**Background**

We supply drives to builders of vending machines, feeders and dampers. They need a compact DC geared motor that turns a shaft slowly in line with the motor. It runs from two supply wires, with no controller inside it. The maker is a small-motor works. It cannot finish bores under 3 mm after hardening, and its line has no time for hand fitting or shimming of gears.

**Goals**

- 30 rpm on 24 V, within 10% from no load to rated torque, in both directions.
- 1.5 N m rated torque, and 3 N m for moments.
- A side load of 50 N on the shaft, 18 mm from the mounting face, together with the peak torque.
- 100,000 units a year.

**Constraints**

- Mounting: four M4 threaded holes on a 35 mm square, centred on the shaft. Nothing else may stand proud of the mounting face outside the host panel's 16 mm hole.
- Shaft: 8 mm h7, one flat at 7 mm across and at least 15 mm long, tip 27 mm from the mounting face.
- Room behind the mounting face: a 50 mm square, 115 mm deep, terminals included.
- Mass: 650 g at most.
- Supply: the host's fused reversing driver gives up to 29 W. It has an adjustable current limit and the emergency stop.
- Connection: push-on receptacles for 4.8 by 0.8 mm tabs.
- Place of use: indoors, in dry air. Gear lubricant must stay inside.
- The host does not need the shaft to hold a load with the power off.
- A worn unit is replaced whole.

**Design reasoning**

## What the shaft asks of the motor

Rated output is 1.5 N m × 3.14 rad/s = 4.7 W. Two wires, reversal by polarity and no controller point to a brushed permanent-magnet motor. A brushless one would need electronics inside.

Near 4,000 rpm the motor needs a reduction of about 130:1. I expect 90% from each spur mesh, so six meshes give 0.9⁶ = 53%. The motor then works at 1.5 / (131.25 × 0.53) = 0.022 N m, and at 0.043 N m for the peak.

## Getting 131:1 back to the centre line

| Choice | Option | Verdict |
|---|---|---|
| Reduction | Single-start worm | 131 teeth at module 0.5 make a 65 mm wheel, wider than the 50 mm square, and the shaft comes out sideways |
| | Three planetary stages | Strong and coaxial, but needs nine planets, their pins, three carriers and an internal ring gear |
| | Four spur stages | At module 0.5, the smallest I want to mould, a 12:41 first mesh reaches 24.2 mm from the axis. The mounting holes and a 1.2 mm wall leave 21.5 mm |
| | **Six spur stages in a ring** | The first wheel reaches 18.7 mm; five clusters do the work |
| Output bearings | Two in the boss, 6.5 mm apart | The wheel overhangs, and peak tooth force puts about 810 N on the rear one |
| | **One each side of the wheel** | 18.6 mm apart; at most 217 N on the ball bearing and 318 N on the plain one |
| Housing | Aluminium | Saves about 65 g that the mass limit does not ask for |
| | **Zinc** | About 110 g for case and flange; casts fine bosses and thin walls |

The meshes are 12:30, 12:30, 12:28, 12:27, 11:22 and 11:22, which multiply to 131.25. Modules are 0.5 for the first four, then 0.6 and 0.7. Faces grow from 1.4 to 6.5 mm as torque rises. Pinions are shifted out by 0.4 module to thicken their roots.

Every cluster turns on a fixed pin held at both ends. Three 2 mm pins run from the case to an inner bridge. The fourth, 2.5 mm, ends in a leg of the flange, and the fifth, 3 mm, in the flange itself. Two more 2.5 mm dowels run from the case through the bridge into the flange and line up all the seats. Each cluster floats 0.1 mm at each end between fixed faces, so nothing is shimmed there.

## Carrying tooth force and side load together

At 3 N m the last mesh pushes with 3,000 / (7.7 × cos 20°) = 415 N. A shielded 8 × 12 × 3.5 ball bearing sits in the boss. A 5 mm tail runs in the bronze bridge, which lies beside the fifth wheel, so this rear bearing adds no layer to the length.

- **Ball bearing:** 131 N from the teeth plus 86 N from the side load = 217 N, against a static rating of about 270 N.
- **Tail:** (283 + 35) N / (5 × 3.95 mm) = 16 MPa on oiled bronze.

A push on the shaft goes through the snap ring and bearing to a shoulder in the boss. A pull goes through a collar and shim to the flange. The output wheel is pressed on a round seat that should hold about 4.5 N m, an estimate still to be tested, and a flat backs it up.

## Flux, speed and current

The can is 42 mm across, with two ferrite arcs and a 29.6 mm five-slot rotor at a 0.5 mm air gap. I estimate 0.36 mWb a pole. Half goes each way round: 0.18 mWb / (2 mm × 34 mm) = 2.6 T in the can alone, which steel cannot carry. A 1.5 mm ring round the can brings it to 1.5 T before leakage.

Five coils of 95 turns make 950 conductors, and 950 × 0.36 mWb / 2π = 0.054 N m/A. I expect 0.55 A at rated torque and 0.95 A at peak. With about 2.3 Ω, (24 − 0.55 × 2.3) / 0.0544 = 418 rad/s, or 30.4 rpm at the output before brush drop.

A fan behind the coils throws air out through four vents, which dry indoor air allows.

## A flat mounting face and a closed gearbox

The flange is 42 mm square and 3 mm thick, with 2 mm pads only at the corners, where the M4 threads need length. Four M2.5 screws hold it to the case, their 2.1 mm heads sunk in 2.2 mm counterbores. A spigot closes the case mouth. This joint, the bearing's shields and, at the rear, the motor's nose with its bush keep the grease in.

## How each piece is made

At 100,000 a year, dedicated dies and moulds suit nearly every piece.

| Pieces | Material | Process and what it asks |
|---|---|---|
| Flange, gear case | Zinc | Die-cast with draft; seats machined, then chromed |
| Bridge, rotor bushes | Sintered bronze | Pressed and sized; one die sizes all six bridge holes, within 0.04 mm |
| Output wheel, fourth and fifth clusters | Sintered steel | Pressed in steps along one axis, hardened |
| Two fast clusters, middle cluster | 16MnCr5 | Metal injection moulded, sized, case-hardened |
| Motor pinion | 42CrMo4 | Turned and hobbed; left tough so the shaft's knurl bites |
| Output shaft | C45 | Turned, flats milled, tail hardened, ground |
| Rotor shaft | Stainless 420 | Headed, knurls rolled, hardened, ground |
| Can, rear cap | DC01 | Deep-drawn, pierced, zinc-plated |
| Flux ring | DX51D | Sheared and wrapped, open seam |
| 56 laminations | M400-50A | Stamped |
| Brush arms; terminals | Phosphor bronze; brass C260 | Stamped |
| Rotor spacers | Brass C360 | Turned |
| Magnet spring | Spring steel | Bent wire |
| Fan; brush carrier | PA6-GF30; PA6-GF30 V0 | Injection moulded |

The fourth cluster's 2.56 mm bore is under the works' limit for finishing after hardening, so it is reamed soft. The first three clusters' 2.06 mm bores are likewise sized before hardening. The fifth, at 3.06 mm, is honed hard.

Bought in: ball bearing, dowels, screws, rivets, snap ring, shims, magnets, brushes, commutator, winding wire and epoxy powder.

## Current path and assembly

There are no loose cables. Current runs from a 4.8 × 0.8 mm tab through a leaf arm and brush to the commutator and coils, and out the same way opposite.

1. Build the rotor, the end bell with its brushes, and the flange with shaft, wheel and bearing. Press the seven pins into the case.
2. Fit bush, magnets and magnet spring in the can, then the rotor. Two pins through the cap hold the brush arms apart while the end bell goes on. Stake the rim.
3. Slide on the flux ring, press on the pinion, and screw the case to the motor's face.
4. Drop on the greased clusters and lay the bridge on its dowels.
5. Lower the flange, turn the shaft until the wheel meshes, and fit the four screws.

The staked end bell does not open for new brushes, which suits a unit replaced whole.

## Verdict on each target

- **30 rpm within 10%, both ways:** to be tested; I estimate 28.6 to 30.9 rpm between cold under load and warm running free.
- **1.5 N m rated:** to be tested for life. Sintered flanks see an estimated 890 to 925 MPa, near what they endure. If they pit, these gears must become case-hardened 16MnCr5.
- **3 N m for moments:** to be tested. Contact stress rises by √2, so it must stay brief. Root stress doubles to about 350 MPa, still to be set against the sintered steel's strength.
- **50 N side load with peak torque:** met on static load at the ball bearing, with 217 N against about 270 N. The margin is modest. Not shown at the tail: 16 MPa exceeds the 14 MPa or so usual for running sintered bronze, so its wear must be worked out or the tail thickened.
- **Mounting face:** met; four M4 on 35 mm, a 14 mm boss in the 16 mm hole, and screw heads 0.1 mm below the face.
- **Shaft:** met; 8 h7, 7 mm across a 17.5 mm flat (at least 15 asked), tip at 27 mm.
- **Room:** met; 45 mm across and 103.5 mm deep, within 50 and 115 mm.
- **Mass:** 550 g was a first estimate; the pieces as drawn add up to about 590 g, within 650 g. To be weighed.
- **Supply:** 0.95 A × 24 V = 23 W at peak, within 29 W; to be tested.
- **Receptacles:** met; 4.8 × 0.8 mm tabs.
- **Dry indoor use, grease kept in:** the vented motor suits it; grease retention is to be tested.
- **100,000 a year, no hand fitting:** the tooling suits the volume and no gear is shimmed to fit, but the rotor's two thrust washers are picked to set its end float. That is hand fitting: one washer size must serve, or the works be asked. The flange drops over four pins with 0.02 mm of play, so position tolerances for its seats and the case's must be worked out. Line rate is to be tested.

Protection is still open. There is no clutch, and a stall on 24 V would draw about 24 / 2.3 = 10 A and break the gears. The host's limit must be set to 0.95 A, which the buyer has yet to confirm. It does not stop the rotor's own momentum: the blow of a sudden jam must be calculated, and a slip clutch added if the teeth would break. The train can also be driven backwards, which the brief accepts.

design.py (build123d, millimetres) builds the pieces and their assembly, and ends with product, the parts list, where each made piece names the folder of its shop programs. Its other words: bodies: what moves as one, the first standing still; joins: how the copies of a body hold; joints: a tree, each at 0 in the pose drawn; couples: gears, screws, belts and cables; springs: their two ends; cables: drawn only; order: each copy with the way it comes from, and how far; show: about six seconds of the product at work; stands: false if it is held, hung or bolted down; mounted: what a wall, door or bench holds; in_place: wound, tied or threaded where it sits; yearly: how many are made in a year; spec: the ratings, loads, sizes and flows of such a product; drives: what moves each axis; tools: tool points with their payload; tolerances: datums, sizes and fits that matter, by piece. Part 1 of 2:

FILE: design.py
"""24 V, 30 rpm gearmotor: a 775-size brushed motor on a six-stage spur gearbox with a square flange."""
import math

from build123d import *


# Every piece is built with z along the drive's axis, x to the side and y up.
# A name that ends in _AT is a station along that axis, from the flange's face toward the shaft's tip.
LEAD_IN = 0.3  # chamfer at bores and shaft ends
PRESS = 0.03  # the usual interference of a press fit
RUNNING = 0.03  # play of the journals in their bushes
DRAFT = 1.5  # degrees, on castings and mouldings
SHORT_DRAFT = 4  # degrees, in their shallow pockets
POST_DRAFT = 2  # degrees, on the bosses, legs and ribs inside the gearbox
ROOT_FILLET = 0.3  # at the feet of posts, ribs and blades
DRILL_POINT = 140  # degrees

# Flange
FLANGE_W, FLANGE_T, FLANGE_CORNER, FLANGE_EDGE = 42, 3, 1.5, 0.3
PAD_W, PAD_H, PAD_CORNER, PAD_CLEAR = 9, 2, 0.8, 0.3
MOUNT_PITCH, MOUNT_THREAD, MOUNT_LEAD, MOUNT_CHAMFER = 35, 4, 0.7, 0.2  # four M4 holes on a square
BOSS_D, BOSS_H = 14, 7
PANEL_OD, PANEL_ID, PANEL_RIB, PANEL_DEPTH, PANEL_CORNER, PANEL_LAND = 37, 18, 5, 0.3, 1.2, 7.8
SCREW_CIRCLE, SCREW_ANGLE = 35, 20  # face screws, in pairs about the top and the bottom
SCREW_D, SCREW_LEAD, SCREW_HEAD_D, SCREW_HEAD_H = 2.5, 0.45, 5, 2.1  # ISO 7045 M2.5
SCREW_L, SCREW_HOLE = 8, 2.9
COUNTERBORE_D, COUNTERBORE_DEPTH = 6.2, 2.2
SPIGOT_BORE, SPIGOT_PLAY, SPIGOT_ID, SPIGOT_H = 40, 0.2, 36.4, 1.5  # shuts the case; two dowels locate it
LEG_D, RIB_W, RIB_DROP, GUSSET_SLOPE = 4.8, 3, 0.5, 30  # legs reach back to the bridge and to the fourth cluster

# Gear case
CASE_D, CASE_L, CASE_DRAFT, CASE_EDGE = 41.8, 26.5, 0.6, 0.4
CASE_ID, FLOOR_T, FLOOR_FILLET = 39.4, 3.5, 0.5
CORE_DRAFT = 1.2  # degrees
LOBE_D, LOBE_FILLET, LOBE_THREAD_L, LOBE_DRILL_L = 5, 1.5, 6.5, 8.5  # bosses for the face screws
LOBE_POCKET_D, LOBE_POCKET_L = 3, 9  # cores their thick feet
BOSS_WALL, GEAR_ROOM = 1.5, 0.5  # round each pin, but cut back to clear the gear beside it
PILLAR_D, PILLAR_POCKET_L, WEB_W, WEB_T, WEB_AT_R = 4.4, 7.5, 9, 4.4, 17.3  # each pillar under the bridge is cored, and webbed to its two lobes
PILOT_BORE, PILOT_CHAMFER, PILOT_DEPTH, PILOT_LAND = 17.5, 0.6, 4.3, 0.2  # the 775 motor's standard pilot
MOTOR_HOLES, MOTOR_HOLE_ANGLE = 29, -2  # the 775 motor's two M4 holes
MOTOR_SCREW_D, MOTOR_SCREW_LEAD, MOTOR_SCREW_L, MOTOR_SCREW_HEAD, MOTOR_SCREW_RIM = 4, 0.7, 8, 7.5, 0.45  # DIN 965 M4x8
MOTOR_SCREW_HOLE, MOTOR_SCREW_SINK, RECESS_L, RECESS_W = 4.5, 0.2, 4.4, 0.9
MOTOR_AT = -FLANGE_T - CASE_L

# Gear train: module, pinion teeth, wheel teeth, face width and centre distance, from the motor to the output; 131.25 : 1 in all
MESHES = [(0.5, 12, 30, 1.4, 10.7), (0.5, 12, 30, 1.4, 10.7), (0.5, 12, 28, 1.4, 10.2),
          (0.5, 12, 27, 3.1, 9.95), (0.6, 11, 22, 4.6, 10.15), (0.7, 11, 22, 6.5, 11.8)]
MODULE, PINION_TEETH, WHEEL_TEETH, FACE, CENTRES = zip(*MESHES)
PRESSURE_ANGLE, SHIFT, BACKLASH = 20, 0.4, 0.1  # the pinions are shifted out
ADDENDUM, DEDENDUM, ROOT_ROUND = 0.95, 1.25, 0.35  # in modules
WHEEL_GAP, FLANGE_GAP, GEAR_CHAMFER = 0.45, 1.4, 0.2
BORE_PLAY, CLUSTER_FLOAT = 0.06, 0.1  # of a cluster on its pin, and at each of its ends
WHEEL_AT = [WHEEL_GAP - FLANGE_GAP - FLANGE_T - sum(face + WHEEL_GAP for face in FACE[k:]) for k in range(len(MESHES))]
WHEEL_FRONT_AT = [station + face for station, face in zip(WHEEL_AT, FACE)]
CLUSTER_L = [WHEEL_FRONT_AT[front] - WHEEL_AT[back] for back, front in ((1, 3), (1, 3), (2, 3), (3, 4), (4, 5))]  # the first two are alike
PINION_L, PINION_BORE, PINION_BITE, PINION_SET_BACK = 2.5, 3, 0.06, 0.15  # it sits on a straight knurl
PINION_AT = WHEEL_FRONT_AT[0] - PINION_SET_BACK - PINION_L

# Pins: diameter, length and depth in the case of each ISO 8734 m6 dowel. They are pressed home in H7 seats, and slide into bridge and flange.
FAST_PIN, DOWEL, LAY_PIN = (2, 12, 3), (2.5, 16, 4), (3, 20, 6)
PINS = [FAST_PIN, FAST_PIN, FAST_PIN, DOWEL, LAY_PIN]  # one for each cluster
PIN_HEADINGS = (210, 90, 4, -9)  # degrees from the motor's axis to the first pin, and from each pin to the next
PIN_SLIP, PIN_SPARE, SEAT_FLOOR = 0.02, 0.5, 0.8  # the spare takes a pin at its greatest length
REAM_SHORT = 0.5  # a blind seat in zinc is drilled this much deeper than it is reamed
PIN_LEAD, PIN_LEAD_ANGLE, PIN_ROUND = 0.5, 15, 0.08  # the round end's radius is in diameters
DOWEL_CIRCLE = 32.8  # two more dowels run through case, bridge and flange
PIN_FOOT_AT = [station - CLUSTER_FLOAT for station in WHEEL_AT[:-1]]  # the face behind each cluster
PIN_HEAD_AT = [station + length + CLUSTER_FLOAT for station, length in zip(WHEEL_AT, CLUSTER_L)]  # and the face in front of it

# Bridge: it lies beside the fifth wheel, holds the first three pins, and is the output shaft's rear bearing
BRIDGE_AT, BRIDGE_T = WHEEL_AT[4], FACE[4]
BRIDGE_W, BRIDGE_SHOULDER, BRIDGE_HUB_D, BRIDGE_FILLET = 5.5, 10, 8, 1
BRIDGE_DOWEL_SLIP, BRIDGE_PIN_SLIP = 0.03, 0.05  # the two dowels locate it, so the fast pins have more room
BRIDGE_POSITION = 0.04  # the zone within which the sizing die holds each of its six holes
THRUST_PAD_D, THRUST_PAD_DRAFT = 4.4, 10  # inside the pinions' roots
PIN_VENT_D = 1.5  # each pin's seat steps down to this

# Output shaft and its bearings
SHAFT_D, SHAFT_UNDER, SHAFT_TIP_AT, SHAFT_CHAMFER = 8, 0.01, 27, 0.5  # 8 h7
SHAFT_ACROSS_FLAT, SHAFT_FLAT_L = 7, 17.5
JOURNAL_OVER = 0.005  # 8 k5 under the ball bearing
SEAT_D, SEAT_PRESS, SEAT_RELIEF = 8, 0.015, 0.2  # the round seat centres and grips the output wheel
KEY_D, KEY_ACROSS_FLAT, KEY_L, KEY_PLAY, FLAT_PLAY = 7.4, 6.4, 2.3, 0.12, 0.04  # the flatted step drives it
TAIL_D, TAIL_GAP = 5, 0.15  # the shoulder at its root lands on the bridge under a hard push
COLLAR_D, END_PLAY = 10, 0.1  # the collar stops a pull
SHIM_ID, SHIM_OD, SHIM_T = 8.06, 14, 0.5  # DIN 988
BEARING_OD, BEARING_W, BEARING_SPLIT, BEARING_SUNK = 12, 3.5, 9.3, 0.2  # MR128ZZ
BEARING_RACE_ID, SHIELD_SUNK, BEARING_GAP, BEARING_EDGE = 11, 0.15, 0.1, 0.15
BEARING_SEAT_D, SHOULDER_ID, SHAFT_HOLE = 11.99, 10.4, 8.6  # 12 N7; its shoulder touches the outer ring only
BEARING_AT = BOSS_H - BEARING_SUNK - BEARING_W
SNAP_WIRE, SNAP_GAP, SNAP_GROOVE_D, SNAP_GROOVE_W = 0.8, 2, 7.2, 1  # DIN 7993 A8
SNAP_AT = BEARING_AT + BEARING_W + SNAP_WIRE / 2
TAIL_END_AT, TAIL_ROOT_AT = BRIDGE_AT + TAIL_GAP, BRIDGE_AT + BRIDGE_T + TAIL_GAP
KEY_END_AT, COLLAR_FRONT_AT = WHEEL_AT[-1] + KEY_L, -FLANGE_T - SHIM_T - END_PLAY

# Motor can, flux ring and rear cap
CAN_D, CAN_L, CAN_SHOULDER = 42, 66, 2.5
CAN_T, CAP_T = 2, 1.2  # can and flux ring together carry the magnets' flux
IRONED_T, MOUTH_DEPTH, MOUTH_STEP = 1.2, 5.5, 1.4  # the nose and the mouth are ironed thinner, for the bush and the end bell
MOUTH_L, MOUTH_FLARE, MOUTH_RAMP = 3.6, 0.1, 0.6  # the sized band at the open end
NOSE_D, NOSE_H, NOSE_ROOT, NOSE_CORNER, NOSE_HOLE = 17.4, 4, 0.5, 0.6, 9
VENT_W, VENT_L, VENT_CORNER, VENT_AT = 17, 7.5, 2, -76.2
NOTCH_W, NOTCH_DEPTH, NOTCH_PITCH = 2.5, 3.3, 5.3  # three on each side
STAKES, STAKE_W, STAKE_T = 4, 3, 0.55
RING_T, RING_L, RING_SEAM, RING_EDGE, RING_FRONT_AT = 1.5, 37, 0.6, 0.4, -32.5
RING_GRIP, RING_FREE = 0.06, 4  # it is wrapped these degrees tighter than it sits, and grips with 25 N at 85 MPa
CAN_ID = CAN_D - 2 * CAN_T
MOUTH_ID = CAN_D + 2 * (MOUTH_FLARE - IRONED_T)
RIM_AT = MOTOR_AT - CAN_L
LUG_T, EAR_PLAY, CAP_PLAY = 1, 0.2, 0.1
CAP_AT = RIM_AT + NOTCH_DEPTH - LUG_T  # the cap's inner face
CAP_BOSS_H = 6.2
INLETS, INLET_D, INLET_CIRCLE = 4, 4.5, 28  # air inlets in the cap
AXIS_HEIGHT = CAN_D / 2 + RING_T

# Magnets
MAGNET_T, MAGNET_L, MAGNET_ARC, MAGNET_GLUE, MAGNET_CHAMFER = 3.7, 34, 130, 0.03, 0.5
POLES = (90, 270)  # in line with the brushes, so that a coil is commutated at full flux; the flux ring's seam lies over a pole
SPRING_WIRE, SPRING_LEG, SPRING_FREE = 1, 20, 12
LANCE_ARC, LANCE_L, LANCE_DEPTH, LANCE_OFFSET = 7, 3, 1.8, 10  # the magnets' stops; all but one lie under the flux ring

# Rotor
ROTOR_SHAFT_D, ROTOR_TAIL, KNURL_BITE = 5, 0.8, 0.09  # a straight knurl carries core, commutator and spacers
BUSH_SEAT, BUSH_L, BUSH_PRESS, BUSH_CHAMFER = 15, 5, 0.05, 0.6
WASHER_ID, WASHER_OD, WASHER_T, ROTOR_FLOAT = 5.06, 10, 0.5, 0.15  # DIN 988, picked to set the float at each end
SPACER_D, SPACER_L = 7, 8
SLOTS, LAMINATIONS, LAMINATION_T, ROTOR_D = 5, 56, 0.5, 29.6
TOOTH_W, SLOT_ID, SLOT_OD, SLOT_MOUTH, SLOT_CORNER, EPOXY_T = 4.2, 11, 26, 2.2, 0.6, 0.25
COIL_SPAN, COIL_LAYER_D, COIL_GAP, COIL_RAMP, COIL_KNUCKLE, COIL_ROUND, WIRE_D = 2, 19.8, 0.1, 3.2, 2, 0.8, 0.355
COIL_TURNS = 95
COMMUTATOR_D, COMMUTATOR_L, BAR_T, BAR_GAP, BAR_INSET = 12, 12, 1, 0.5, 0.8
HOOK_W, HOOK_T, HOOK_L, HOOK_H = 1.5, 0.6, 2.6, 1.2
FAN_OD, FAN_ID, FAN_T, FAN_CLEAR = 29.4, 19, 1.2, 0.5
BLADES, BLADE_T, BLADE_H, BLADE_INSET = 10, 1.1, 2.5, 0.5
FAN_LEG_W, FAN_LEG_T, FAN_LEG_DRAFT, TONGUE_T, TONGUE_L, TONGUE_GLUE = 3.4, 1.2, 0.6, 1, 2.8, 0.1
STACK_L = LAMINATIONS * LAMINATION_T
FRONT_BUSH_AT = MOTOR_AT + NOSE_H - IRONED_T - BUSH_L
REAR_BUSH_AT = CAP_AT - CAP_BOSS_H
FRONT_SPACER_AT = FRONT_BUSH_AT - ROTOR_FLOAT - WASHER_T - SPACER_L
STACK_AT = FRONT_SPACER_AT - STACK_L
REAR_SPACER_AT = REAR_BUSH_AT + BUSH_L + ROTOR_FLOAT + WASHER_T
COMMUTATOR_AT = REAR_SPACER_AT + SPACER_L
ROTOR_END_AT = REAR_BUSH_AT - CAP_T - ROTOR_TAIL
COIL_END = EPOXY_T + COIL_RAMP + COIL_KNUCKLE
FAN_AT = STACK_AT - COIL_END - FAN_CLEAR
MAGNET_AT = STACK_AT - (MAGNET_L - STACK_L) / 2

# Brush gear
TAB_W, TAB_T, TAB_CORNER, TAB_TIP_AT, TAB_OFFSET = 4.8, 0.8, 1.2, -103.5, 16.5  # push-on tab DIN 46244, 4.8 x 0.8
EYE_W, EYE_L, EYE_FROM_TIP = 1.6, 2.6, 3
TAB_HEAD_W, TAB_NECK_W, TAB_SLOT_W, BARB_L, BARB_BITE = 7.6, 5.8, 6, 2, 0.04
TAB_EAR_W, TAB_EAR_L = 7, 0.6  # staked out over the chimney, against the push of a receptacle
CARRIER_T, CARRIER_PLAY, CARRIER_HOLE, CARRIER_RIM_H = 1.5, 0.3, 13, 3
CARRIER_D = CAN_D - 2 * IRONED_T - CARRIER_PLAY
GATE_FLAT = 0.5  # depth of two flats on its rim; the gate lies on one, where its vestige clears the can
TOWER_T, TOWER_W, TOWER_CORNER, CHIMNEY_H, CHIMNEY_PLAY = 3.8, 8.4, 1.2, 1.6, 0.3
TAB_GRIP_L, TAB_POCKET_T = 4, 1.2
BRUSH_AT, BRUSH_W, BRUSH_L, BRUSH_H = -81.9, 4, 5, 4.5
TENON_W, TENON_L, TENON_H, TENON_GRIP = 2.5, 3, 1.5, 0.08
ARM_T, ARM_W, ARM_RADIUS, ARM_BEND, ARM_FREE = 0.25, 6, 1, 45, 11  # free: degrees of preload, for 1.2 N on a new brush and 2 mm of wear
ARM_HEEL, ARM_KNEE, ARM_TOE, RIVET_D, RIVET_HOLE = 3, 5, 5.5, 1.5, 1.6
PARK_D, PARK_PLACES = 2, [(-4.3, 10), (4.3, -10)]  # pins through cap and carrier hold the arms' toes apart while the end bell goes on
RIVET_HEAD_D, RIVET_HEAD_H = 2.6, 0.9
TOWER_TOP_AT = BRUSH_AT - ARM_W / 2

ON_END = (Align.CENTER, Align.CENTER, Align.MIN)
HANGING = (Align.CENTER, Align.CENTER, Align.MAX)
OUTWARD = (Align.MIN, Align.CENTER)


def tan(degrees):
    return math.tan(math.radians(degrees))


def polar(radius, degrees):
    return radius * math.cos(math.radians(degrees)), radius * math.sin(math.radians(degrees))


def heading(start, end):
    return math.degrees(math.atan2(end[1] - start[1], end[0] - start[0]))


def gear_axes():
    """The motor's axis, the five pins, and the output's axis. The last pin lies at its centre distance from both its neighbours."""
    axes = [(0, 0)]
    for distance, angle in zip(CENTRES, PIN_HEADINGS):
        axes.append(tuple(a + b for a, b in zip(axes[-1], polar(distance, angle))))
    r = math.hypot(*axes[-1])
    swing = math.degrees(math.acos((r**2 + CENTRES[-1] ** 2 - CENTRES[-2] ** 2) / (2 * r * CENTRES[-1])))
    return axes + [polar(CENTRES[-1], heading(axes[0], axes[-1]) - swing), axes[0]]


AXES = gear_axes()
PIN_PLACES = AXES[1:-1]
DOWEL_PLACES = [polar(DOWEL_CIRCLE / 2, angle) for angle in (90, 270)]
# Diameter, place, station of the mouth and depth of each reamed seat: in the case, in the bridge, and in the flange. Every pin is shut in at both ends.
SEATED = list(zip(PINS + [DOWEL] * 2, PIN_PLACES + DOWEL_PLACES, PIN_FOOT_AT + [BRIDGE_AT] * 2, PIN_HEAD_AT + [BRIDGE_AT + BRIDGE_T] * 2))
CASE_SEATS = [(diameter, place, foot, depth) for (diameter, _, depth), place, foot, _ in SEATED]
FRONT_SEATS = [(diameter, place, head, foot - depth + length + PIN_SPARE - head) for (diameter, length, depth), place, foot, head in SEATED]
BRIDGE_SEATS = [(diameter + BRIDGE_PIN_SLIP, *seat) for diameter, *seat in FRONT_SEATS[:3]]
FLANGE_SEATS = [(diameter + PIN_SLIP, place, head, min(depth + REAM_SHORT, -PANEL_DEPTH - SEAT_FLOOR - head)) for diameter, place, head, depth in FRONT_SEATS[3:]]
FLANGE_POSTS = (LEG_D, LAY_PIN[0] + 2 * BOSS_WALL, LEG_D, LEG_D)  # across the tip of the leg or boss round each of its seats
BRIDGE_BORES = [(TAIL_D, AXES[-1])] + [(DOWEL[0] + BRIDGE_DOWEL_SLIP, place) for place in DOWEL_PLACES]
SCREW_ANGLES = [top + side * SCREW_ANGLE for top in (90, 270) for side in (-1, 1)]
SCREW_PLACES = [polar(SCREW_CIRCLE / 2, angle) for angle in SCREW_ANGLES]
MOTOR_SCREW_PLACES = [polar(MOTOR_HOLES / 2, MOTOR_HOLE_ANGLE + half) for half in (0, 180)]
MOUNT_PLACES = [(x * MOUNT_PITCH / 2, y * MOUNT_PITCH / 2) for x, y in ((1, 1), (-1, 1), (-1, -1), (1, -1))]


def section(corners, plane=Plane.XZ):
    """A closed outline through (r, z) or (r, z, radius) corners, to revolve or extrude."""
    with BuildSketch() as outline:
        with BuildLine():
            Polyline(*[corner[:2] for corner in corners], close=True)
        make_face()
        for r, z, *radius in corners:
            if radius:
                fillet(outline.vertices().sort_by_distance((r, z, 0))[0], radius[0])
    return plane * outline.sketch


def sleeve(bore, outside, length, inner=0.0, outer=0.0):
    """The section of a ring that stands on z = 0, with chamfers at its bore and its outside."""
    a, b = bore / 2, outside / 2
    corners = [(a, inner), (a + inner, 0), (b - outer, 0), (b, outer), (b, length - outer), (b - outer, length), (a + inner, length), (a, length - inner)]
    return section(list(dict.fromkeys(corners)))


# ---------------------------------------------------------------- gearbox


def post_side(width, height):
    """One side of a drafted post or rib that has that width at its top, from its rounded root on z = 0."""
    root = width / 2 + height * tan(POST_DRAFT)
    return [(root + ROOT_FILLET, -ROOT_FILLET), (root + ROOT_FILLET, 0), (root, 0, ROOT_FILLET), (width / 2, height)]


def post(diameter, height):
    with BuildPart() as part:
        revolve(section([(0, -ROOT_FILLET), *post_side(diameter, height), (0, height)]), Axis.Z)
    return part.part


def rounded_core(diameter, height, draft=POST_DRAFT):
    """A drafted core whose rounded tip lies on z = 0, and which has that diameter at its root."""
    with BuildPart() as part:
        revolve(section([(0, 0), (diameter / 2 - height * tan(draft), 0, ROOT_FILLET), (diameter / 2, height), (0, height)]), Axis.Z)
    return part.part


def rib(start, end, width, height):
    side = post_side(width, height)
    with BuildPart() as part:
        outline = section(side + [(-x, *rest) for x, *rest in side[::-1]], Plane.YZ)
        extrude(Location(start, heading(start, end)) * outline, amount=math.dist(start, end))
    return part.part


def flange_panels():
    """The four shallow quadrants of the flange's face."""
    with BuildSketch() as panels:
        Circle(PANEL_OD / 2)
        Circle(PANEL_ID / 2, mode=Mode.SUBTRACT)
        Rectangle(FLANGE_W, PANEL_RIB, mode=Mode.SUBTRACT)
        Rectangle(PANEL_RIB, FLANGE_W, mode=Mode.SUBTRACT)
        with Locations(*[Location((x, y), math.copysign(90, y)) for x, y in SCREW_PLACES]):  # a land round each screw
            Circle(PANEL_LAND / 2, mode=Mode.SUBTRACT)
            Rectangle(PANEL_LAND / 2, PANEL_LAND - PANEL_CORNER / 2, align=OUTWARD, mode=Mode.SUBTRACT)
        fillet(panels.vertices(), PANEL_CORNER)
    return panels.sketch


def make_flange():
    back = Plane.XY.offset(-FLANGE_T)
    shrink = FLANGE_T * tan(DRAFT)
    with BuildPart() as flange:
        with BuildSketch():
            RectangleRounded(FLANGE_W, FLANGE_W, FLANGE_CORNER)
        extrude(amount=-FLANGE_T, taper=DRAFT)
        fillet(flange.edges().group_by(Axis.Z)[-1], FLANGE_EDGE)
        with BuildSketch(back) as pads:
            RectangleRounded(FLANGE_W - 2 * shrink, FLANGE_W - 2 * shrink, FLANGE_CORNER - shrink)
            Rectangle(FLANGE_W, FLANGE_W - 2 * PAD_W, mode=Mode.SUBTRACT)
            Rectangle(FLANGE_W - 2 * PAD_W, FLANGE_W, mode=Mode.SUBTRACT)
            Circle(CASE_D / 2 + PAD_CLEAR, mode=Mode.SUBTRACT)
            fillet([v for v in pads.vertices() if min(abs(v.X), abs(v.Y)) < MOUNT_PITCH / 2 - MOUNT_THREAD], PAD_CORNER)
        extrude(amount=PAD_H, dir=(0, 0, -1), taper=DRAFT)
        Cone(BOSS_D / 2, BOSS_D / 2 - BOSS_H * tan(DRAFT), BOSS_H, align=ON_END)
        fillet(flange.edges().filter_by(GeomType.CIRCLE).filter_by(lambda e: e.is_closed), FLANGE_EDGE)
        extrude(flange_panels(), amount=-PANEL_DEPTH, mode=Mode.SUBTRACT)
        # Spigot, with a seat under each pair of screw heads
        spigot_r, foot = (SPIGOT_BORE - SPIGOT_PLAY) / 2, -FLANGE_T - SPIGOT_H
        with BuildSketch(back) as spigot:
            Circle(spigot_r)
            Circle(SPIGOT_ID / 2, mode=Mode.SUBTRACT)
            with GridLocations(0, math.dist(SCREW_PLACES[0], SCREW_PLACES[3]), 1, 2):
                SlotCenterToCenter(math.dist(*SCREW_PLACES[:2]), COUNTERBORE_D)
            Circle(spigot_r, mode=Mode.INTERSECT)
            fillet([v for v in spigot.vertices() if abs(math.hypot(v.X, v.Y) - SPIGOT_ID / 2) < 0.01 and abs(v.Y) > 1], PAD_CORNER)
        extrude(amount=-SPIGOT_H)
        revolve(section([(spigot_r - LEAD_IN, foot), (spigot_r, foot), (spigot_r, foot + LEAD_IN)]), Axis.Z, mode=Mode.SUBTRACT)
        # A leg with a gusset for the fourth pin, a boss for the fifth, and a leg for each dowel, which also holds the bridge down
        (x, y), toe_r, tip = PIN_PLACES[3], CASE_ID / 2 - GEAR_ROOM, PIN_HEAD_AT[3] + RIB_DROP
        with Locations(Location((0, 0, -FLANGE_T), (180, 0, 0))):
            add(rib((x, -y), polar(toe_r, heading(AXES[0], (x, -y))), RIB_W, -FLANGE_T - tip))
        revolve(section([(toe_r, foot), (toe_r + (tip - foot) * tan(GUSSET_SLOPE), tip), (spigot_r, tip), (spigot_r, foot)]), Axis.Z, mode=Mode.SUBTRACT)
        for (_, place, station, _), diameter, root in zip(FLANGE_SEATS, FLANGE_POSTS, (-FLANGE_T, -FLANGE_T, foot, foot)):
            with Locations(Location((*place, root), (180, 0, 0))):
                add(post(diameter, root - station))
        for diameter, place, station, depth in FLANGE_SEATS:
            with Locations(Location((*place, station), (180, 0, 0))):
                CounterSinkHole(diameter / 2, diameter / 2 + GEAR_CHAMFER, depth, 90)
        # The bearing's seat and its shoulder
        seat_r, shoulder_r = BEARING_SEAT_D / 2, SHOULDER_ID / 2
        bore = [(0, -FLANGE_T), (SHAFT_HOLE / 2, -FLANGE_T), (SHAFT_HOLE / 2 + FLANGE_T * tan(SHORT_DRAFT), 0), (shoulder_r - BEARING_AT * tan(SHORT_DRAFT), 0)]
        bore += [(shoulder_r, BEARING_AT), (seat_r, BEARING_AT), (seat_r, BOSS_H - BEARING_SUNK), (seat_r + BEARING_SUNK, BOSS_H), (0, BOSS_H)]
        revolve(section(bore), Axis.Z, mode=Mode.SUBTRACT)
        with Locations(*SCREW_PLACES):
            Cone(COUNTERBORE_D / 2 - COUNTERBORE_DEPTH * tan(SHORT_DRAFT), COUNTERBORE_D / 2, COUNTERBORE_DEPTH, align=HANGING, mode=Mode.SUBTRACT)
            Hole(SCREW_HOLE / 2)
        with Locations(*MOUNT_PLACES):
            CounterSinkHole(MOUNT_THREAD / 2, MOUNT_THREAD / 2 + MOUNT_CHAMFER, counter_sink_angle=90)
    return flange.part


def pin_boss(k):
    """The boss of that cluster's pin, standing on z = 0. It is cut back for the wheel before it, the motor's nose or pinion, and a screw's head"""
    place, height = PIN_PLACES[k], PIN_FOOT_AT[k] - MOTOR_AT - FLOOR_T
    growth = 2 * height * tan(POST_DRAFT)
    rooms = [(AXES[0], 2 * (tip_radius(MODULE[0], PINION_TEETH[0], SHIFT) + GEAR_ROOM) if k == 2 else PILOT_BORE + 2 * PILOT_LAND + growth)]
    rooms += [(AXES[k], 2 * (tip_radius(MODULE[k - 1], WHEEL_TEETH[k - 1], 0) + GEAR_ROOM))] * (k > 0)
    rooms += [(screw, MOTOR_SCREW_HEAD + 2 * MOTOR_SCREW_SINK + PILOT_LAND + growth) for screw in MOTOR_SCREW_PLACES]
    with BuildPart() as boss:
        with Locations(place):
            add(post(PINS[k][0] + 2 * BOSS_WALL, height))
        if k >= 2:  # the tall ones are tied to the pillar or the wall
            add(rib(place, DOWEL_PLACES[0] if k == 2 else polar(SPIGOT_BORE / 2, heading(AXES[0], place)), RIB_W, height - RIB_DROP))
        for centre, diameter in rooms:
            with Locations(centre):
                add(rounded_core(diameter, height), mode=Mode.SUBTRACT)
    return boss.part


def make_gear_case():
    """A cup that stands on the motor's face, z = 0."""
    step, pillar_h = CASE_L - SPIGOT_H, BRIDGE_AT - MOTOR_AT - FLOOR_T
    with BuildPart() as case:
        Cone(CASE_D / 2 - CASE_L * tan(CASE_DRAFT), CASE_D / 2, CASE_L, align=ON_END)
        fillet(case.edges().sort_by(Axis.Z)[0], CASE_EDGE)
        with BuildSketch(Plane.XY.offset(step)) as room:  # with a lobe for each face screw
            Circle(CASE_ID / 2)
            with Locations(*[Location(place, angle) for place, angle in zip(SCREW_PLACES, SCREW_ANGLES)]):
                Circle(LOBE_D / 2, mode=Mode.SUBTRACT)
                Rectangle(LOBE_D, LOBE_D, align=OUTWARD, mode=Mode.SUBTRACT)
            fillet([v for v in room.vertices() if math.hypot(v.X, v.Y) > CASE_ID / 2 - 0.01 and abs(v.Y) > 1], LOBE_FILLET)
        extrude(amount=FLOOR_T - step, taper=CORE_DRAFT, mode=Mode.SUBTRACT)
        with Locations((0, 0, CASE_L)):
            Hole(SPIGOT_BORE / 2, SPIGOT_H)
        fillet(case.faces().filter_by(Plane.XY).sort_by(Axis.Z)[1].edges(), FLOOR_FILLET)
        # A pillar between each pair of lobes carries the bridge, and each pin has its boss
        web = rib((WEB_AT_R, -WEB_W / 2), (WEB_AT_R, WEB_W / 2), WEB_T, pillar_h - RIB_DROP)
        with Locations((0, 0, FLOOR_T)):
            with PolarLocations(0, 2, 90):
                add(web)
            with Locations(*DOWEL_PLACES):
                add(post(PILLAR_D, pillar_h))
            for k in range(len(PINS)):
                add(pin_boss(k))
        for places, length in ((SCREW_PLACES, LOBE_POCKET_L), (DOWEL_PLACES, PILLAR_POCKET_L)):
            with Locations(*[Location((x, y, length), (180, 0, 0)) for x, y in places]):
                add(rounded_core(LOBE_POCKET_D, length, 2 * CORE_DRAFT), mode=Mode.SUBTRACT)
        with Locations(Rotation(180, 0, 0)):  # the third pin's boss stands out over the motor's nose
            CounterSinkHole(PILOT_BORE / 2, PILOT_BORE / 2 + PILOT_CHAMFER, PILOT_DEPTH, 90)
        for diameter, place, station, depth in CASE_SEATS:
            with Locations((*place, station - MOTOR_AT)):
                CounterSinkHole(diameter / 2, diameter / 2 + GEAR_CHAMFER, depth, 90)
        with Locations(*[(x, y, FLOOR_T) for x, y in MOTOR_SCREW_PLACES]):
            CounterSinkHole(MOTOR_SCREW_HOLE / 2, MOTOR_SCREW_HEAD / 2 + MOTOR_SCREW_SINK, FLOOR_T, 90)
        core_r = (SCREW_D - SCREW_LEAD) / 2
        with Locations(*[(x, y, step) for x, y in SCREW_PLACES]):
            Hole(SCREW_D / 2, LOBE_THREAD_L)
            Hole(core_r, LOBE_DRILL_L)
    return case.part


def bridge_outline():
    with BuildSketch() as outline:
        Polygon((0, BRIDGE_SHOULDER), PIN_PLACES[1], PIN_PLACES[0], (0, -BRIDGE_SHOULDER), align=None)
        offset(amount=BRIDGE_W / 2)
        SlotCenterToCenter(DOWEL_CIRCLE, BRIDGE_W, rotation=90)
        Circle(BRIDGE_HUB_D / 2)
        with Locations(PIN_PLACES[2]):
            Circle(BRIDGE_W / 2)
        fillet([v for v in outline.vertices() if abs(abs(v.X) - BRIDGE_W / 2) < 0.01 and abs(v.Y) < DOWEL_CIRCLE / 2 - 1], BRIDGE_FILLET)
    return outline.sketch


def make_bridge():
    """z = 0 is its back, where a pad takes the end of each fast pinion"""
    pad_h = BRIDGE_AT - PIN_HEAD_AT[1]
    with BuildPart() as bridge:
        extrude(bridge_outline(), amount=BRIDGE_T, dir=(0, 0, 1))
        with Locations(PIN_PLACES[0]):
            Cylinder(FAST_PIN[0] / 2 + BOSS_WALL, BRIDGE_AT - PIN_HEAD_AT[0], align=HANGING)
        with Locations(*[Location(place, (180, 0, 0)) for place in PIN_PLACES[1:3]]):
            Cone(THRUST_PAD_D / 2 + pad_h * tan(THRUST_PAD_DRAFT), THRUST_PAD_D / 2, pad_h, align=ON_END)
        for diameter, place, station, depth in BRIDGE_SEATS:
            with Locations(Location((*place, station - BRIDGE_AT), (180, 0, 0))):
                CounterSinkHole(diameter / 2, diameter / 2 + GEAR_CHAMFER, depth, 90)
                Hole(PIN_VENT_D / 2)
        for diameter, place in BRIDGE_BORES:
            revolve(Pos(*place) * gear_bore(diameter, BRIDGE_T), Axis((*place, 0), (0, 0, 1)), mode=Mode.SUBTRACT)
    return bridge.part


def tip_radius(module, teeth, shift):
    return module * (teeth / 2 + ADDENDUM + shift)


def gear_outline(module, teeth, shift):
    """Involute teeth with round roots; one tooth points along +x."""
    pitch_r = module * teeth / 2
    base_r = pitch_r * math.cos(math.radians(PRESSURE_ANGLE))
    tip_r, root_r = tip_radius(module, teeth, shift), pitch_r - module * (DEDENDUM - shift)
    foot_r = root_r + ROOT_ROUND * module
    thickness = module * (math.pi / 2 + 2 * shift * tan(PRESSURE_ANGLE)) - BACKLASH / 2

    def involute(r):
        angle = math.acos(min(base_r / r, 1))
        return math.tan(angle) - angle

    def flank(r, middle, side):
        return polar(r, middle + side * math.degrees(thickness / (2 * pitch_r) + involute(pitch_r) - involute(r)))

    start_r = max(base_r, foot_r)
    radii = [start_r + (tip_r - start_r) * (k / 4) ** 1.5 for k in range(5)]
    with BuildSketch() as outline:
        with BuildLine():
            for tooth in range(teeth):
                middle, following = 360 * tooth / teeth, 360 * (tooth + 1) / teeth
                for side in (-1, 1):
                    Spline(*[flank(r, middle, side) for r in radii])
                    if start_r > foot_r:
                        Line(flank(foot_r, middle, side), flank(start_r, middle, side))
                ThreePointArc(flank(tip_r, middle, -1), polar(tip_r, middle), flank(tip_r, middle, 1))
                ThreePointArc(flank(foot_r, middle, 1), polar(root_r, (middle + following) / 2), flank(foot_r, following, -1))
        make_face()
    return outline.sketch


def pinion_outline(mesh):
    return gear_outline(MODULE[mesh], PINION_TEETH[mesh], SHIFT)


def wheel_outline(mesh):
    return gear_outline(MODULE[mesh], WHEEL_TEETH[mesh], 0)


def gear_bore(diameter, length):
    """The section of a bore with a lead-in at each end."""
    r = diameter / 2
    return section([(0, 0), (r + GEAR_CHAMFER, 0), (r, GEAR_CHAMFER), (r, length - GEAR_CHAMFER), (r + GEAR_CHAMFER, length), (0, length)])


def cluster(mesh):
    """The wheel of one mesh and the pinion of the next, in one piece"""
    with BuildPart() as gear:
        extrude(wheel_outline(mesh), amount=FACE[mesh], dir=(0, 0, 1))
        extrude(pinion_outline(mesh + 1), amount=CLUSTER_L[mesh], dir=(0, 0, 1))
        revolve(gear_bore(PINS[mesh][0] + BORE_PLAY, CLUSTER_L[mesh]), Axis.Z, mode=Mode.SUBTRACT)
    return gear.part


def make_fast_cluster():
    return cluster(0)


def make_middle_cluster():
    return cluster(2)


def make_fourth_cluster():
    return cluster(3)


def make_fifth_cluster():
    return cluster(4)


def make_motor_pinion():
    with BuildPart() as pinion:
        extrude(pinion_outline(0), amount=PINION_L, dir=(0, 0, 1))
        revolve(gear_bore(PINION_BORE, PINION_L), Axis.Z, mode=Mode.SUBTRACT)
    return pinion.part


def d_outline(diameter, across):
    """A round with one flat, which looks along +x."""
    with BuildSketch() as outline:
        Circle(diameter / 2)
        with Locations((across - diameter / 2, 0)):
            Rectangle(diameter, diameter, align=OUTWARD, mode=Mode.SUBTRACT)
    return outline.sketch


def make_output_wheel():
    """Its bore is round and ground in front, and D-shaped behind"""
    with BuildPart() as wheel:
        extrude(wheel_outline(-1), amount=FACE[-1], dir=(0, 0, 1))
        extrude(d_outline(KEY_D, KEY_ACROSS_FLAT), amount=FACE[-1], mode=Mode.SUBTRACT)
        with Locations((0, 0, FACE[-1])):
            CounterSinkHole(SEAT_D / 2, SEAT_D / 2 + GEAR_CHAMFER, FACE[-1] - KEY_L + SEAT_RELIEF, 90)
    return wheel.part


def make_output_shaft():
    """z = 0 lies in the flange's face. Its wheel lies between the ball bearing and the tail, which runs in the bridge"""
    tail_r, key_r, seat_r = (TAIL_D - RUNNING) / 2, (KEY_D - KEY_PLAY) / 2, (SEAT_D + SEAT_PRESS) / 2
    journal_r, shaft_r = (SHAFT_D + JOURNAL_OVER) / 2, (SHAFT_D - SHAFT_UNDER) / 2
    outline = [(0, TAIL_END_AT), (tail_r - LEAD_IN, TAIL_END_AT), (tail_r, TAIL_END_AT + LEAD_IN), (tail_r, TAIL_ROOT_AT)]
    outline += [(key_r - GEAR_CHAMFER, TAIL_ROOT_AT), (key_r, TAIL_ROOT_AT + GEAR_CHAMFER), (key_r, KEY_END_AT), (seat_r, KEY_END_AT + seat_r - key_r)]
    outline += [(seat_r, WHEEL_FRONT_AT[-1]), (COLLAR_D / 2, WHEEL_FRONT_AT[-1]), (COLLAR_D / 2, COLLAR_FRONT_AT), (journal_r, COLLAR_FRONT_AT)]
    outline += [(journal_r, SNAP_AT), (shaft_r, SNAP_AT), (shaft_r, SHAFT_TIP_AT - SHAFT_CHAMFER), (shaft_r - SHAFT_CHAMFER, SHAFT_TIP_AT), (0, SHAFT_TIP_AT)]
    with BuildPart() as shaft:
        revolve(section(outline), Axis.Z)
        with Locations((0, 0, SNAP_AT)):
            Torus((SNAP_GROOVE_D + SNAP_GROOVE_W) / 2, SNAP_GROOVE_W / 2, mode=Mode.SUBTRACT)
        with Locations((SHAFT_ACROSS_FLAT - SHAFT_D / 2, 0, SHAFT_TIP_AT)):
            Box(SHAFT_D, SHAFT_D, SHAFT_FLAT_L, align=(Align.MIN, Align.CENTER, Align.MAX), mode=Mode.SUBTRACT)
        with Locations((KEY_ACROSS_FLAT - KEY_D / 2 - FLAT_PLAY, 0, KEY_END_AT)):  # drives the wheel
            Box(SHAFT_D, SHAFT_D, KEY_END_AT - TAIL_ROOT_AT, align=(Align.MIN, Align.CENTER, Align.MAX), mode=Mode.SUBTRACT)
    return shaft.part


# ---------------------------------------------------------------- motor


def boss_section(height, sheet, wall):
    """Outside and inside of a drawn bush seat on a sheet whose outer face is z = 0, each from the axis outward."""
    outside = [(0, height), (NOSE_D / 2, height, NOSE_CORNER + wall), (NOSE_D / 2, 0, NOSE_ROOT)]
    inside = [(0, height - wall), (BUSH_SEAT / 2, height - wall, NOSE_CORNER), (BUSH_SEAT / 2, -sheet, NOSE_ROOT + wall)]
    return outside, inside


def can_section(length):
    """Outside and inside of the drawn can, each from the axis to the rim."""
    outside, inside = boss_section(NOSE_H, CAN_T, IRONED_T)
    r, band, step = CAN_D / 2, MOUTH_L - CAN_L, MOUTH_DEPTH - CAN_L
    outside += [(r, 0, CAN_SHOULDER), (r, band + MOUTH_RAMP), (r + MOUTH_FLARE, band), (r + MOUTH_FLARE, -length)]
    inside += [(CAN_ID / 2, -CAN_T, CAN_SHOULDER - CAN_T), (CAN_ID / 2, step + MOUTH_STEP), (MOUTH_ID / 2, step), (MOUTH_ID / 2, -length)]
    return outside, inside


# Station and angle of each lance: one in front of each magnet, and one beside it, toward which the spring pushes it
LANCES = [(MAGNET_AT + MAGNET_L, pole + LANCE_OFFSET) for pole in POLES]
LANCES += [(MAGNET_AT + MAGNET_L / 2, POLES[0] + (MAGNET_ARC + LANCE_ARC) / 2)]
LANCES += [(VENT_AT + VENT_L / 2, POLES[1] - (MAGNET_ARC + LANCE_ARC) / 2)]  # at the square corner of a side vent


def vent_outline(square=False):
    """The corners of a vent, across and along the can."""
    back, front = (VENT_AT - MOTOR_AT + end * VENT_L / 2 for end in (-1, 1))
    return [(-VENT_W / 2, back, VENT_CORNER), (VENT_W / 2, back, VENT_CORNER), (VENT_W / 2, front, VENT_CORNER), (-VENT_W / 2, front, LEAD_IN if square else VENT_CORNER)]


def make_can(staked=True):
    """z = 0 is the motor's face."""
    outside, inside = can_section(CAN_L)
    cap_back = CAP_AT - CAP_T - MOTOR_AT
    rim_r, rim_h = MOUTH_ID / 2 + IRONED_T, CAN_L + cap_back
    with BuildPart() as can:
        revolve(section(outside + inside[::-1]), Axis.Z)
        with Locations(*MOTOR_SCREW_PLACES):  # tapped M4
            Hole(MOTOR_SCREW_D / 2, 2 * CAN_T)
        Hole(NOSE_HOLE / 2)
        for side, square in ((Plane.XZ, False), (Plane.YZ, True)):
            extrude(section(vent_outline(square), side), amount=CAN_D, both=True, mode=Mode.SUBTRACT)
        with BuildSketch(Plane.YZ):
            with Locations((0, -CAN_L)):
                with GridLocations(NOTCH_PITCH, 0, 3, 1):
                    Rectangle(NOTCH_W, 2 * NOTCH_DEPTH)
        extrude(amount=CAN_D, both=True, mode=Mode.SUBTRACT)
        if staked:
            for station, angle in LANCES:
                z = station - MOTOR_AT
                for r, mode in ((CAN_ID / 2, Mode.ADD), (CAN_D / 2, Mode.SUBTRACT)):
                    ramp = section([(r - LANCE_DEPTH, z), (r, z), (r, z + LANCE_L)])
                    revolve(Rot(Z=angle - LANCE_ARC / 2) * ramp, Axis.Z, LANCE_ARC, mode=mode)
            # The rim is driven down and inward over the cap
            with BuildSketch(Plane.XY.offset(cap_back)) as stakes:
                with PolarLocations(rim_r - IRONED_T * rim_h / STAKE_T, STAKES, 45):
                    Rectangle(CAN_D / 2, STAKE_W, align=OUTWARD)
            extrude(amount=-rim_h, mode=Mode.SUBTRACT)
            with BuildSketch(Plane.XY.offset(cap_back)):
                add(stakes.sketch_local)
                Circle(rim_r, mode=Mode.INTERSECT)
            extrude(amount=-STAKE_T)
    return can.part


def make_flux_ring():
    with BuildPart() as ring:
        with BuildSketch():
            Circle((CAN_D - RING_GRIP) / 2 + RING_T)
            Circle((CAN_D - RING_GRIP) / 2, mode=Mode.SUBTRACT)
            Rectangle(RING_SEAM, CAN_D, align=(Align.CENTER, Align.MIN), mode=Mode.SUBTRACT)
        extrude(amount=RING_L)
        fillet(ring.faces().sort_by(SortBy.AREA)[-1].edges(), RING_EDGE)  # the roll of the shear
    return ring.part


def eared_disc(diameter):
    """A disc with an ear for each notch of the can."""
    with BuildSketch() as disc:
        with GridLocations(0, NOTCH_PITCH, 1, 3):
            Rectangle(2 * CAN_D, NOTCH_W - EAR_PLAY)
        Circle(CAN_D / 2, mode=Mode.INTERSECT)
        Circle(diameter / 2)
    return disc.sketch


def cap_section(radius):
    outside, inside = boss_section(CAP_BOSS_H, CAP_T, CAP_T)
    return outside + [(radius, 0)], inside + [(radius, -CAP_T)]


def make_rear_cap():
    """z = 0 is its outer face, and the bush's boss points along +z."""
    outside, inside = cap_section(CAN_D)
    with BuildPart() as cap:
        revolve(section(outside + inside[::-1]), Axis.Z)
        extrude(eared_disc(MOUTH_ID - CAP_PLAY), amount=2 * CAP_BOSS_H, both=True, mode=Mode.INTERSECT)
        Hole(NOSE_HOLE / 2)
        with PolarLocations(INLET_CIRCLE / 2, INLETS, 45):
            Hole(INLET_D / 2)
        with Locations(*[(x, -y) for x, y in PARK_PLACES]):
            Hole(PARK_D / 2)
        with BuildSketch():
            with PolarLocations(TAB_OFFSET, 2):
                RectangleRounded(TOWER_T + CHIMNEY_PLAY, TOWER_W + CHIMNEY_PLAY, TOWER_CORNER)
        extrude(amount=-CAP_T, mode=Mode.SUBTRACT)
    return cap.part


def make_rotor_bush():
    with BuildPart() as bush:
        revolve(sleeve(ROTOR_SHAFT_D, BUSH_SEAT + BUSH_PRESS, BUSH_L, GEAR_CHAMFER, BUSH_CHAMFER), Axis.Z)
    return bush.part


def make_magnet():
    outside = CAN_ID - 2 * MAGNET_GLUE
    with BuildPart() as magnet:
        revolve(Rot(Z=-MAGNET_ARC / 2) * sleeve(CAN_ID - 2 * MAGNET_T, outside, MAGNET_L, MAGNET_CHAMFER, MAGNET_CHAMFER), Axis.Z, MAGNET_ARC)
    return magnet.part


# The spring's legs lie in the corners between the can and the magnets' edges.
SPRING_R = (CAN_ID - SPRING_WIRE) / 2
SPRING_HALF, SPRING_OFFSET = polar(SPRING_R, MAGNET_ARC / 2 + math.degrees(math.asin((SPRING_WIRE / 2 - PRESS) / SPRING_R)))
SPRING_AT = STACK_AT + SPRING_HALF


def make_magnet_spring():
    """A hairpin that spreads the two magnets against their lances"""
    with BuildPart() as spring:
        with BuildLine(Plane.XZ):
            Line((-SPRING_HALF, SPRING_LEG), (-SPRING_HALF, 0))
            ThreePointArc((-SPRING_HALF, 0), (0, -SPRING_HALF), (SPRING_HALF, 0))
            Line((SPRING_HALF, 0), (SPRING_HALF, SPRING_LEG))
        with BuildSketch(Plane.XY.offset(SPRING_LEG)):
            with Locations((-SPRING_HALF, 0)):
                Circle(SPRING_WIRE / 2)
        sweep()
    return spring.part


# Diameters of the rotor shaft, each with the station where it ends: journal, knurl, journal, knurled pinion seat
ROTOR_STEPS = [(ROTOR_SHAFT_D - RUNNING, REAR_SPACER_AT), (ROTOR_SHAFT_D + KNURL_BITE, FRONT_SPACER_AT + SPACER_L), (ROTOR_SHAFT_D - RUNNING, PINION_AT), (PINION_BORE + PINION_BITE, PINION_AT + PINION_L - ROTOR_FLOAT)]


def make_rotor_shaft():
    """z = 0 is its rear end"""
    with BuildPart() as shaft:
        start = 0
        for diameter, end_at in ROTOR_STEPS:
            with Locations((0, 0, start)):
                Cylinder(diameter / 2, end_at - ROTOR_END_AT - start, align=ON_END)
            start = end_at - ROTOR_END_AT
        rims = shaft.edges().filter_by(GeomType.CIRCLE).sort_by(Axis.Z)
        chamfer([rims[0], rims[-1]], LEAD_IN)
    return shaft.part


def slot_outline(lining=0.0):
    """The room in the slot that lies along +x, inside a lining of that thickness."""
    with BuildSketch() as slot:
        Circle(SLOT_OD / 2 - lining)
        Circle(SLOT_ID / 2 + lining, mode=Mode.SUBTRACT)
        Polygon((0, 0), polar(ROTOR_D, -180 / SLOTS), polar(ROTOR_D, 180 / SLOTS), align=None, mode=Mode.INTERSECT)
        with PolarLocations(0, SLOTS, 180 / SLOTS):
            Rectangle(ROTOR_D, TOOTH_W + 2 * lining, align=OUTWARD, mode=Mode.SUBTRACT)
        fillet(slot.vertices(), SLOT_CORNER - lining / 2)
    return slot.sketch


def slots(lining=0.0):
    """All five slots with their mouths."""
    slot = slot_outline(lining)
    with BuildSketch() as pattern:
        with PolarLocations(0, SLOTS):
            add(slot)
        with PolarLocations(COIL_LAYER_D / 2, SLOTS):
            Rectangle(ROTOR_D / 2, SLOT_MOUTH, align=OUTWARD)
    return pattern.sketch

def make_lamination():
    with BuildPart() as lamination:
        Cylinder(ROTOR_D / 2, LAMINATION_T, align=ON_END)
        extrude(slots(), amount=LAMINATION_T, mode=Mode.SUBTRACT)
        Hole(ROTOR_SHAFT_D / 2)
    return lamination.part


def make_slot_insulation():
    """The epoxy skin in the slots, on the ends of the stack, and on the shaft and spacer under the end turns"""
    knurl_d, bare = ROTOR_SHAFT_D + KNURL_BITE, STACK_AT - COMMUTATOR_AT - COMMUTATOR_L
    with BuildPart() as skin:
        with Locations((0, 0, -EPOXY_T)):
            Cylinder(SLOT_OD / 2 + EPOXY_T, STACK_L + 2 * EPOXY_T, align=ON_END)
        extrude(slots(EPOXY_T), amount=2 * STACK_L, both=True, mode=Mode.SUBTRACT)
        with BuildSketch():
            Circle(ROTOR_D / 2)
            add(slots(), mode=Mode.SUBTRACT)
        extrude(amount=STACK_L, mode=Mode.SUBTRACT)
        with Locations((0, 0, STACK_L)):
            Cylinder(SPACER_D / 2 + EPOXY_T, COIL_END + 2 * EPOXY_T, align=ON_END)
            Cylinder(SPACER_D / 2, SPACER_L, align=ON_END, mode=Mode.SUBTRACT)
        Cylinder(knurl_d / 2 + EPOXY_T, bare, align=HANGING)
        Hole(knurl_d / 2)
    return skin.part


def coil_side(mode):
    """The lower (INTERSECT) or upper (SUBTRACT) layer of a slot."""
    with BuildSketch() as side:
        add(slot_outline(EPOXY_T + COIL_GAP / 4))
        Circle((COIL_LAYER_D + (COIL_GAP if mode == Mode.SUBTRACT else -COIL_GAP)) / 2, mode=mode)
    return side.face()


def make_coil():
    """A lap coil from the bottom of one slot to the top of the next but one; z = 0 is the middle of the stack"""
    half, swing = STACK_L / 2 + EPOXY_T, 180 * COIL_SPAN / SLOTS
    with BuildPart() as coil:
        for mode, way in ((Mode.INTERSECT, 1), (Mode.SUBTRACT, -1)):
            side = Rot(Z=-way * swing) * coil_side(mode)
            extrude(side, amount=half, dir=(0, 0, 1))
            loft([Location((0, 0, half + COIL_RAMP * k / 4), (0, 0, way * swing * k / 4)) * side for k in range(5)])
        extrude(Pos(Z=half + COIL_RAMP) * slot_outline(EPOXY_T + COIL_GAP / 4), amount=COIL_KNUCKLE, dir=(0, 0, 1))
        fillet(coil.edges().group_by(Axis.Z)[-1], COIL_ROUND / 2)
        mirror(about=Plane.XY)
    return coil.part


def make_spacer():
    with BuildPart() as spacer:
        revolve(sleeve(ROTOR_SHAFT_D, SPACER_D, SPACER_L, GEAR_CHAMFER, GEAR_CHAMFER), Axis.Z)
    return spacer.part


def make_commutator_hub():
    with BuildPart() as hub:
        revolve(sleeve(ROTOR_SHAFT_D, COMMUTATOR_D - 2 * BAR_T, COMMUTATOR_L, LEAD_IN), Axis.Z)
    return hub.part


def make_commutator_bar():
    r, top = COMMUTATOR_D / 2, COMMUTATOR_L - BAR_INSET
    arc = 360 / SLOTS - math.degrees(BAR_GAP / r)
    hook = [(r - HOOK_T, top), (r + HOOK_H, top, HOOK_T), (r + HOOK_H, top - HOOK_L), (r + HOOK_H - HOOK_T, top - HOOK_L), (r + HOOK_H - HOOK_T, top - HOOK_T), (r - HOOK_T, top - HOOK_T)]
    with BuildPart() as bar:
        revolve(Rot(Z=-arc / 2) * section([(r - BAR_T, BAR_INSET), (r - LEAD_IN, BAR_INSET), (r, BAR_INSET + LEAD_IN), (r, top), (r - BAR_T, top)]), Axis.Z, arc)
        extrude(section(hook), amount=HOOK_W / 2, both=True)
    return bar.part


def roots(builder, height, bore):
    """The edges where ribs and towers rise from the ring-shaped face at that height."""
    face = builder.faces().filter_by(Plane.XY).filter_by(lambda f: abs(f.center().Z - height) < 0.01).sort_by(SortBy.AREA)[-1]
    return [edge for wire in face.inner_wires() if wire.length < 0.99 * math.pi * bore for edge in wire.edges()]


def make_fan():
    """Blades stand on +z; five legs reach back into the mouths of the slots"""
    reach = STACK_AT - FAN_AT
    with BuildPart() as fan:
        revolve(sleeve(FAN_ID, FAN_OD, FAN_T), Axis.Z)
        with BuildSketch(Plane.XY.offset(FAN_T)):
            with PolarLocations((FAN_OD + FAN_ID) / 4, BLADES):
                SlotOverall((FAN_OD - FAN_ID) / 2 - 2 * BLADE_INSET, BLADE_T)
        extrude(amount=BLADE_H, taper=DRAFT)
        fillet(roots(fan, FAN_T, FAN_ID), ROOT_FILLET)
        leg_r = SLOT_OD / 2 + EPOXY_T + FAN_LEG_T / 2
        with BuildSketch():
            with PolarLocations(leg_r, SLOTS):
                Rectangle(FAN_LEG_T, FAN_LEG_W)
        extrude(amount=-reach, taper=FAN_LEG_DRAFT)
        with BuildSketch(Plane.XY.offset(-reach)):
            with PolarLocations(leg_r, SLOTS):
                Rectangle(TONGUE_T, SLOT_MOUTH - TONGUE_GLUE)
        extrude(amount=-TONGUE_L)
        chamfer(fan.edges().group_by(Axis.Z)[0], GEAR_CHAMFER)
    return fan.part


def make_brush_carrier():
    """z = 0 lies on the cap. Two towers hold the terminals, and their chimneys insulate them from the cap"""
    top, r = TOWER_TOP_AT - CAP_AT, CARRIER_D / 2
    rim = [(TAB_OFFSET, 0), (r, 0), (r, LUG_T), (r - CARRIER_RIM_H * tan(DRAFT), CARRIER_RIM_H), (r - CARRIER_T, CARRIER_RIM_H)]
    rim += [(r - CARRIER_T - CARRIER_T * tan(SHORT_DRAFT), CARRIER_T, CARRIER_T / 3), (TAB_OFFSET, CARRIER_T)]
    with BuildPart() as carrier:
        revolve(sleeve(CARRIER_HOLE, 2 * (r - LEAD_IN), CARRIER_T), Axis.Z)
        with BuildSketch() as towers:
            with PolarLocations(TAB_OFFSET, 2):
                RectangleRounded(TOWER_T, TOWER_W, TOWER_CORNER)
        extrude(amount=top, taper=DRAFT)
        fillet(roots(carrier, CARRIER_T, CARRIER_HOLE), CARRIER_T / 3)
        revolve(section(rim), Axis.Z)
        with BuildSketch():
            add(eared_disc(2 * r))
            Circle(r - CARRIER_T, mode=Mode.SUBTRACT)
        extrude(amount=LUG_T)
        flat = section([(r - GATE_FLAT, 0), (r + GATE_FLAT, 0), (r + GATE_FLAT, CARRIER_RIM_H), (r - GATE_FLAT - CARRIER_RIM_H * tan(DRAFT), CARRIER_RIM_H)], Plane.YZ)
        for side in SIDES:
            extrude(Rot(Z=side) * flat, amount=r, both=True, mode=Mode.SUBTRACT)
        extrude(towers.sketch, amount=-CHIMNEY_H, taper=DRAFT)
        with PolarLocations(INLET_CIRCLE / 2, INLETS, 45):
            Hole(INLET_D / 2)
        with Locations(*PARK_PLACES):
            Hole(PARK_D / 2)
        with BuildSketch(Plane.XY.offset(TAB_GRIP_L - CHIMNEY_H)):  # the slot holds the tab where it leaves
            with PolarLocations(TAB_OFFSET, 2):
                Rectangle(TAB_T, TAB_SLOT_W)
        extrude(amount=-TAB_GRIP_L, mode=Mode.SUBTRACT)
        with BuildSketch(Plane.XY.offset(TAB_GRIP_L - CHIMNEY_H)):
            with PolarLocations(TAB_OFFSET, 2):
                Rectangle(TAB_POCKET_T, TAB_SLOT_W)
        extrude(amount=top + CHIMNEY_H - TAB_GRIP_L, taper=-DRAFT / 2, mode=Mode.SUBTRACT)
    return carrier.part


def terminal_outline(staked=True):
    """The corners of the flat terminal: x across, y along, from its shoulders."""
    tip, mouth = TAB_TIP_AT - TOWER_TOP_AT, CAP_AT - CHIMNEY_H - TOWER_TOP_AT
    half, neck, barb, ear = TAB_W / 2, TAB_NECK_W / 2, TAB_SLOT_W / 2 + BARB_BITE, TAB_EAR_W / 2
    side = [(half, tip, TAB_CORNER)]
    if staked:
        side += [(half, mouth - TAB_EAR_L), (ear, mouth - TAB_EAR_L), (ear, mouth), (neck, mouth)]
    else:
        step = mouth - TAB_EAR_L * (ear - half) / (neck - half)
        side += [(half, step), (neck, step)]
    root = mouth + (TAB_GRIP_L - BARB_L) / 2
    side += [(neck, root), (barb, root + BARB_L / 2), (barb, root + BARB_L), (neck, root + BARB_L)]
    side += [(neck, 0), (TAB_HEAD_W / 2, 0, LEAD_IN), (TAB_HEAD_W / 2, ARM_W, TAB_CORNER)]
    return side + [(-x, *rest) for x, *rest in side[::-1]]


def make_terminal(staked=True):
    with BuildPart() as terminal:
        extrude(section(terminal_outline(staked), Plane.XY), amount=TAB_T, dir=(0, 0, 1))
        with Locations((0, ARM_W / 2)):
            Hole(RIVET_HOLE / 2)
        with BuildSketch():
            with Locations((0, TAB_TIP_AT - TOWER_TOP_AT + EYE_FROM_TIP)):
                SlotOverall(EYE_L, EYE_W, rotation=90)
        extrude(amount=TAB_T, mode=Mode.SUBTRACT)
    return terminal.part


# The arm's middle line: from its heel on the terminal, over two bends, to its toe beyond the brush
ARM_X, ARM_Y = TAB_OFFSET - (TAB_T + ARM_T) / 2, COMMUTATOR_D / 2 + BRUSH_H + ARM_T / 2
ARM_LINE = [(ARM_X, -ARM_HEEL), (ARM_X, ARM_KNEE), (ARM_X - (ARM_Y - ARM_KNEE) * tan(ARM_BEND), ARM_Y), (-ARM_TOE, ARM_Y)]


def make_brush_arm():
    """A leaf spring about the motor's axis; z = 0 is the middle of its width"""
    with BuildPart() as arm:
        with BuildLine():
            FilletPolyline(*ARM_LINE, radius=ARM_RADIUS + ARM_T / 2)
        with BuildSketch(Plane.XZ.offset(ARM_HEEL)):
            with Locations((ARM_X, 0)):
                Rectangle(ARM_T, ARM_W)
        sweep()
        with Locations(Plane.YZ.offset(TAB_OFFSET)):
            Hole(RIVET_HOLE / 2, 2 * TAB_T)
        with Locations((0, ARM_Y)):
            Box(TENON_W, 2 * ARM_T, TENON_L, mode=Mode.SUBTRACT)
    return arm.part


def make_brush():
    with BuildPart() as brush:
        back = COMMUTATOR_D / 2 + BRUSH_H
        Box(BRUSH_W, back, BRUSH_L, align=(Align.CENTER, Align.MIN, Align.CENTER))
        with Locations((0, 0, BRUSH_L / 2)):  # the edge that leads onto the commutator is broken
            CounterSinkHole(COMMUTATOR_D / 2, COMMUTATOR_D / 2 + LEAD_IN, BRUSH_L, 90)
        with Locations((0, back)):
            Box(TENON_W + TENON_GRIP, TENON_H, TENON_L + TENON_GRIP, align=(Align.CENTER, Align.MIN, Align.CENTER))
    return brush.part


# ---------------------------------------------------------------- standard parts


def ring(bore, outside, length, edge=0.0):
    with BuildPart() as part:
        revolve(sleeve(bore, outside, length, edge, edge), Axis.Z)
    return part.part


def make_bearing_inner():
    return ring(SHAFT_D, BEARING_SPLIT, BEARING_W, BEARING_EDGE)


def make_bearing_outer():
    """The outer ring with its two shields."""
    with BuildPart() as outer:
        revolve(sleeve(BEARING_RACE_ID, BEARING_OD, BEARING_W, outer=BEARING_EDGE), Axis.Z)
        revolve(Pos(Z=SHIELD_SUNK) * sleeve(BEARING_SPLIT + BEARING_GAP, BEARING_RACE_ID, BEARING_W - 2 * SHIELD_SUNK), Axis.Z)
    return outer.part


def make_snap_ring():
    gap = math.degrees(2 * math.asin(SNAP_GAP / SHAFT_D))
    with BuildPart() as snap:
        Torus(SHAFT_D / 2, SNAP_WIRE / 2, major_angle=360 - gap, rotation=(0, 0, gap / 2))
    return snap.part
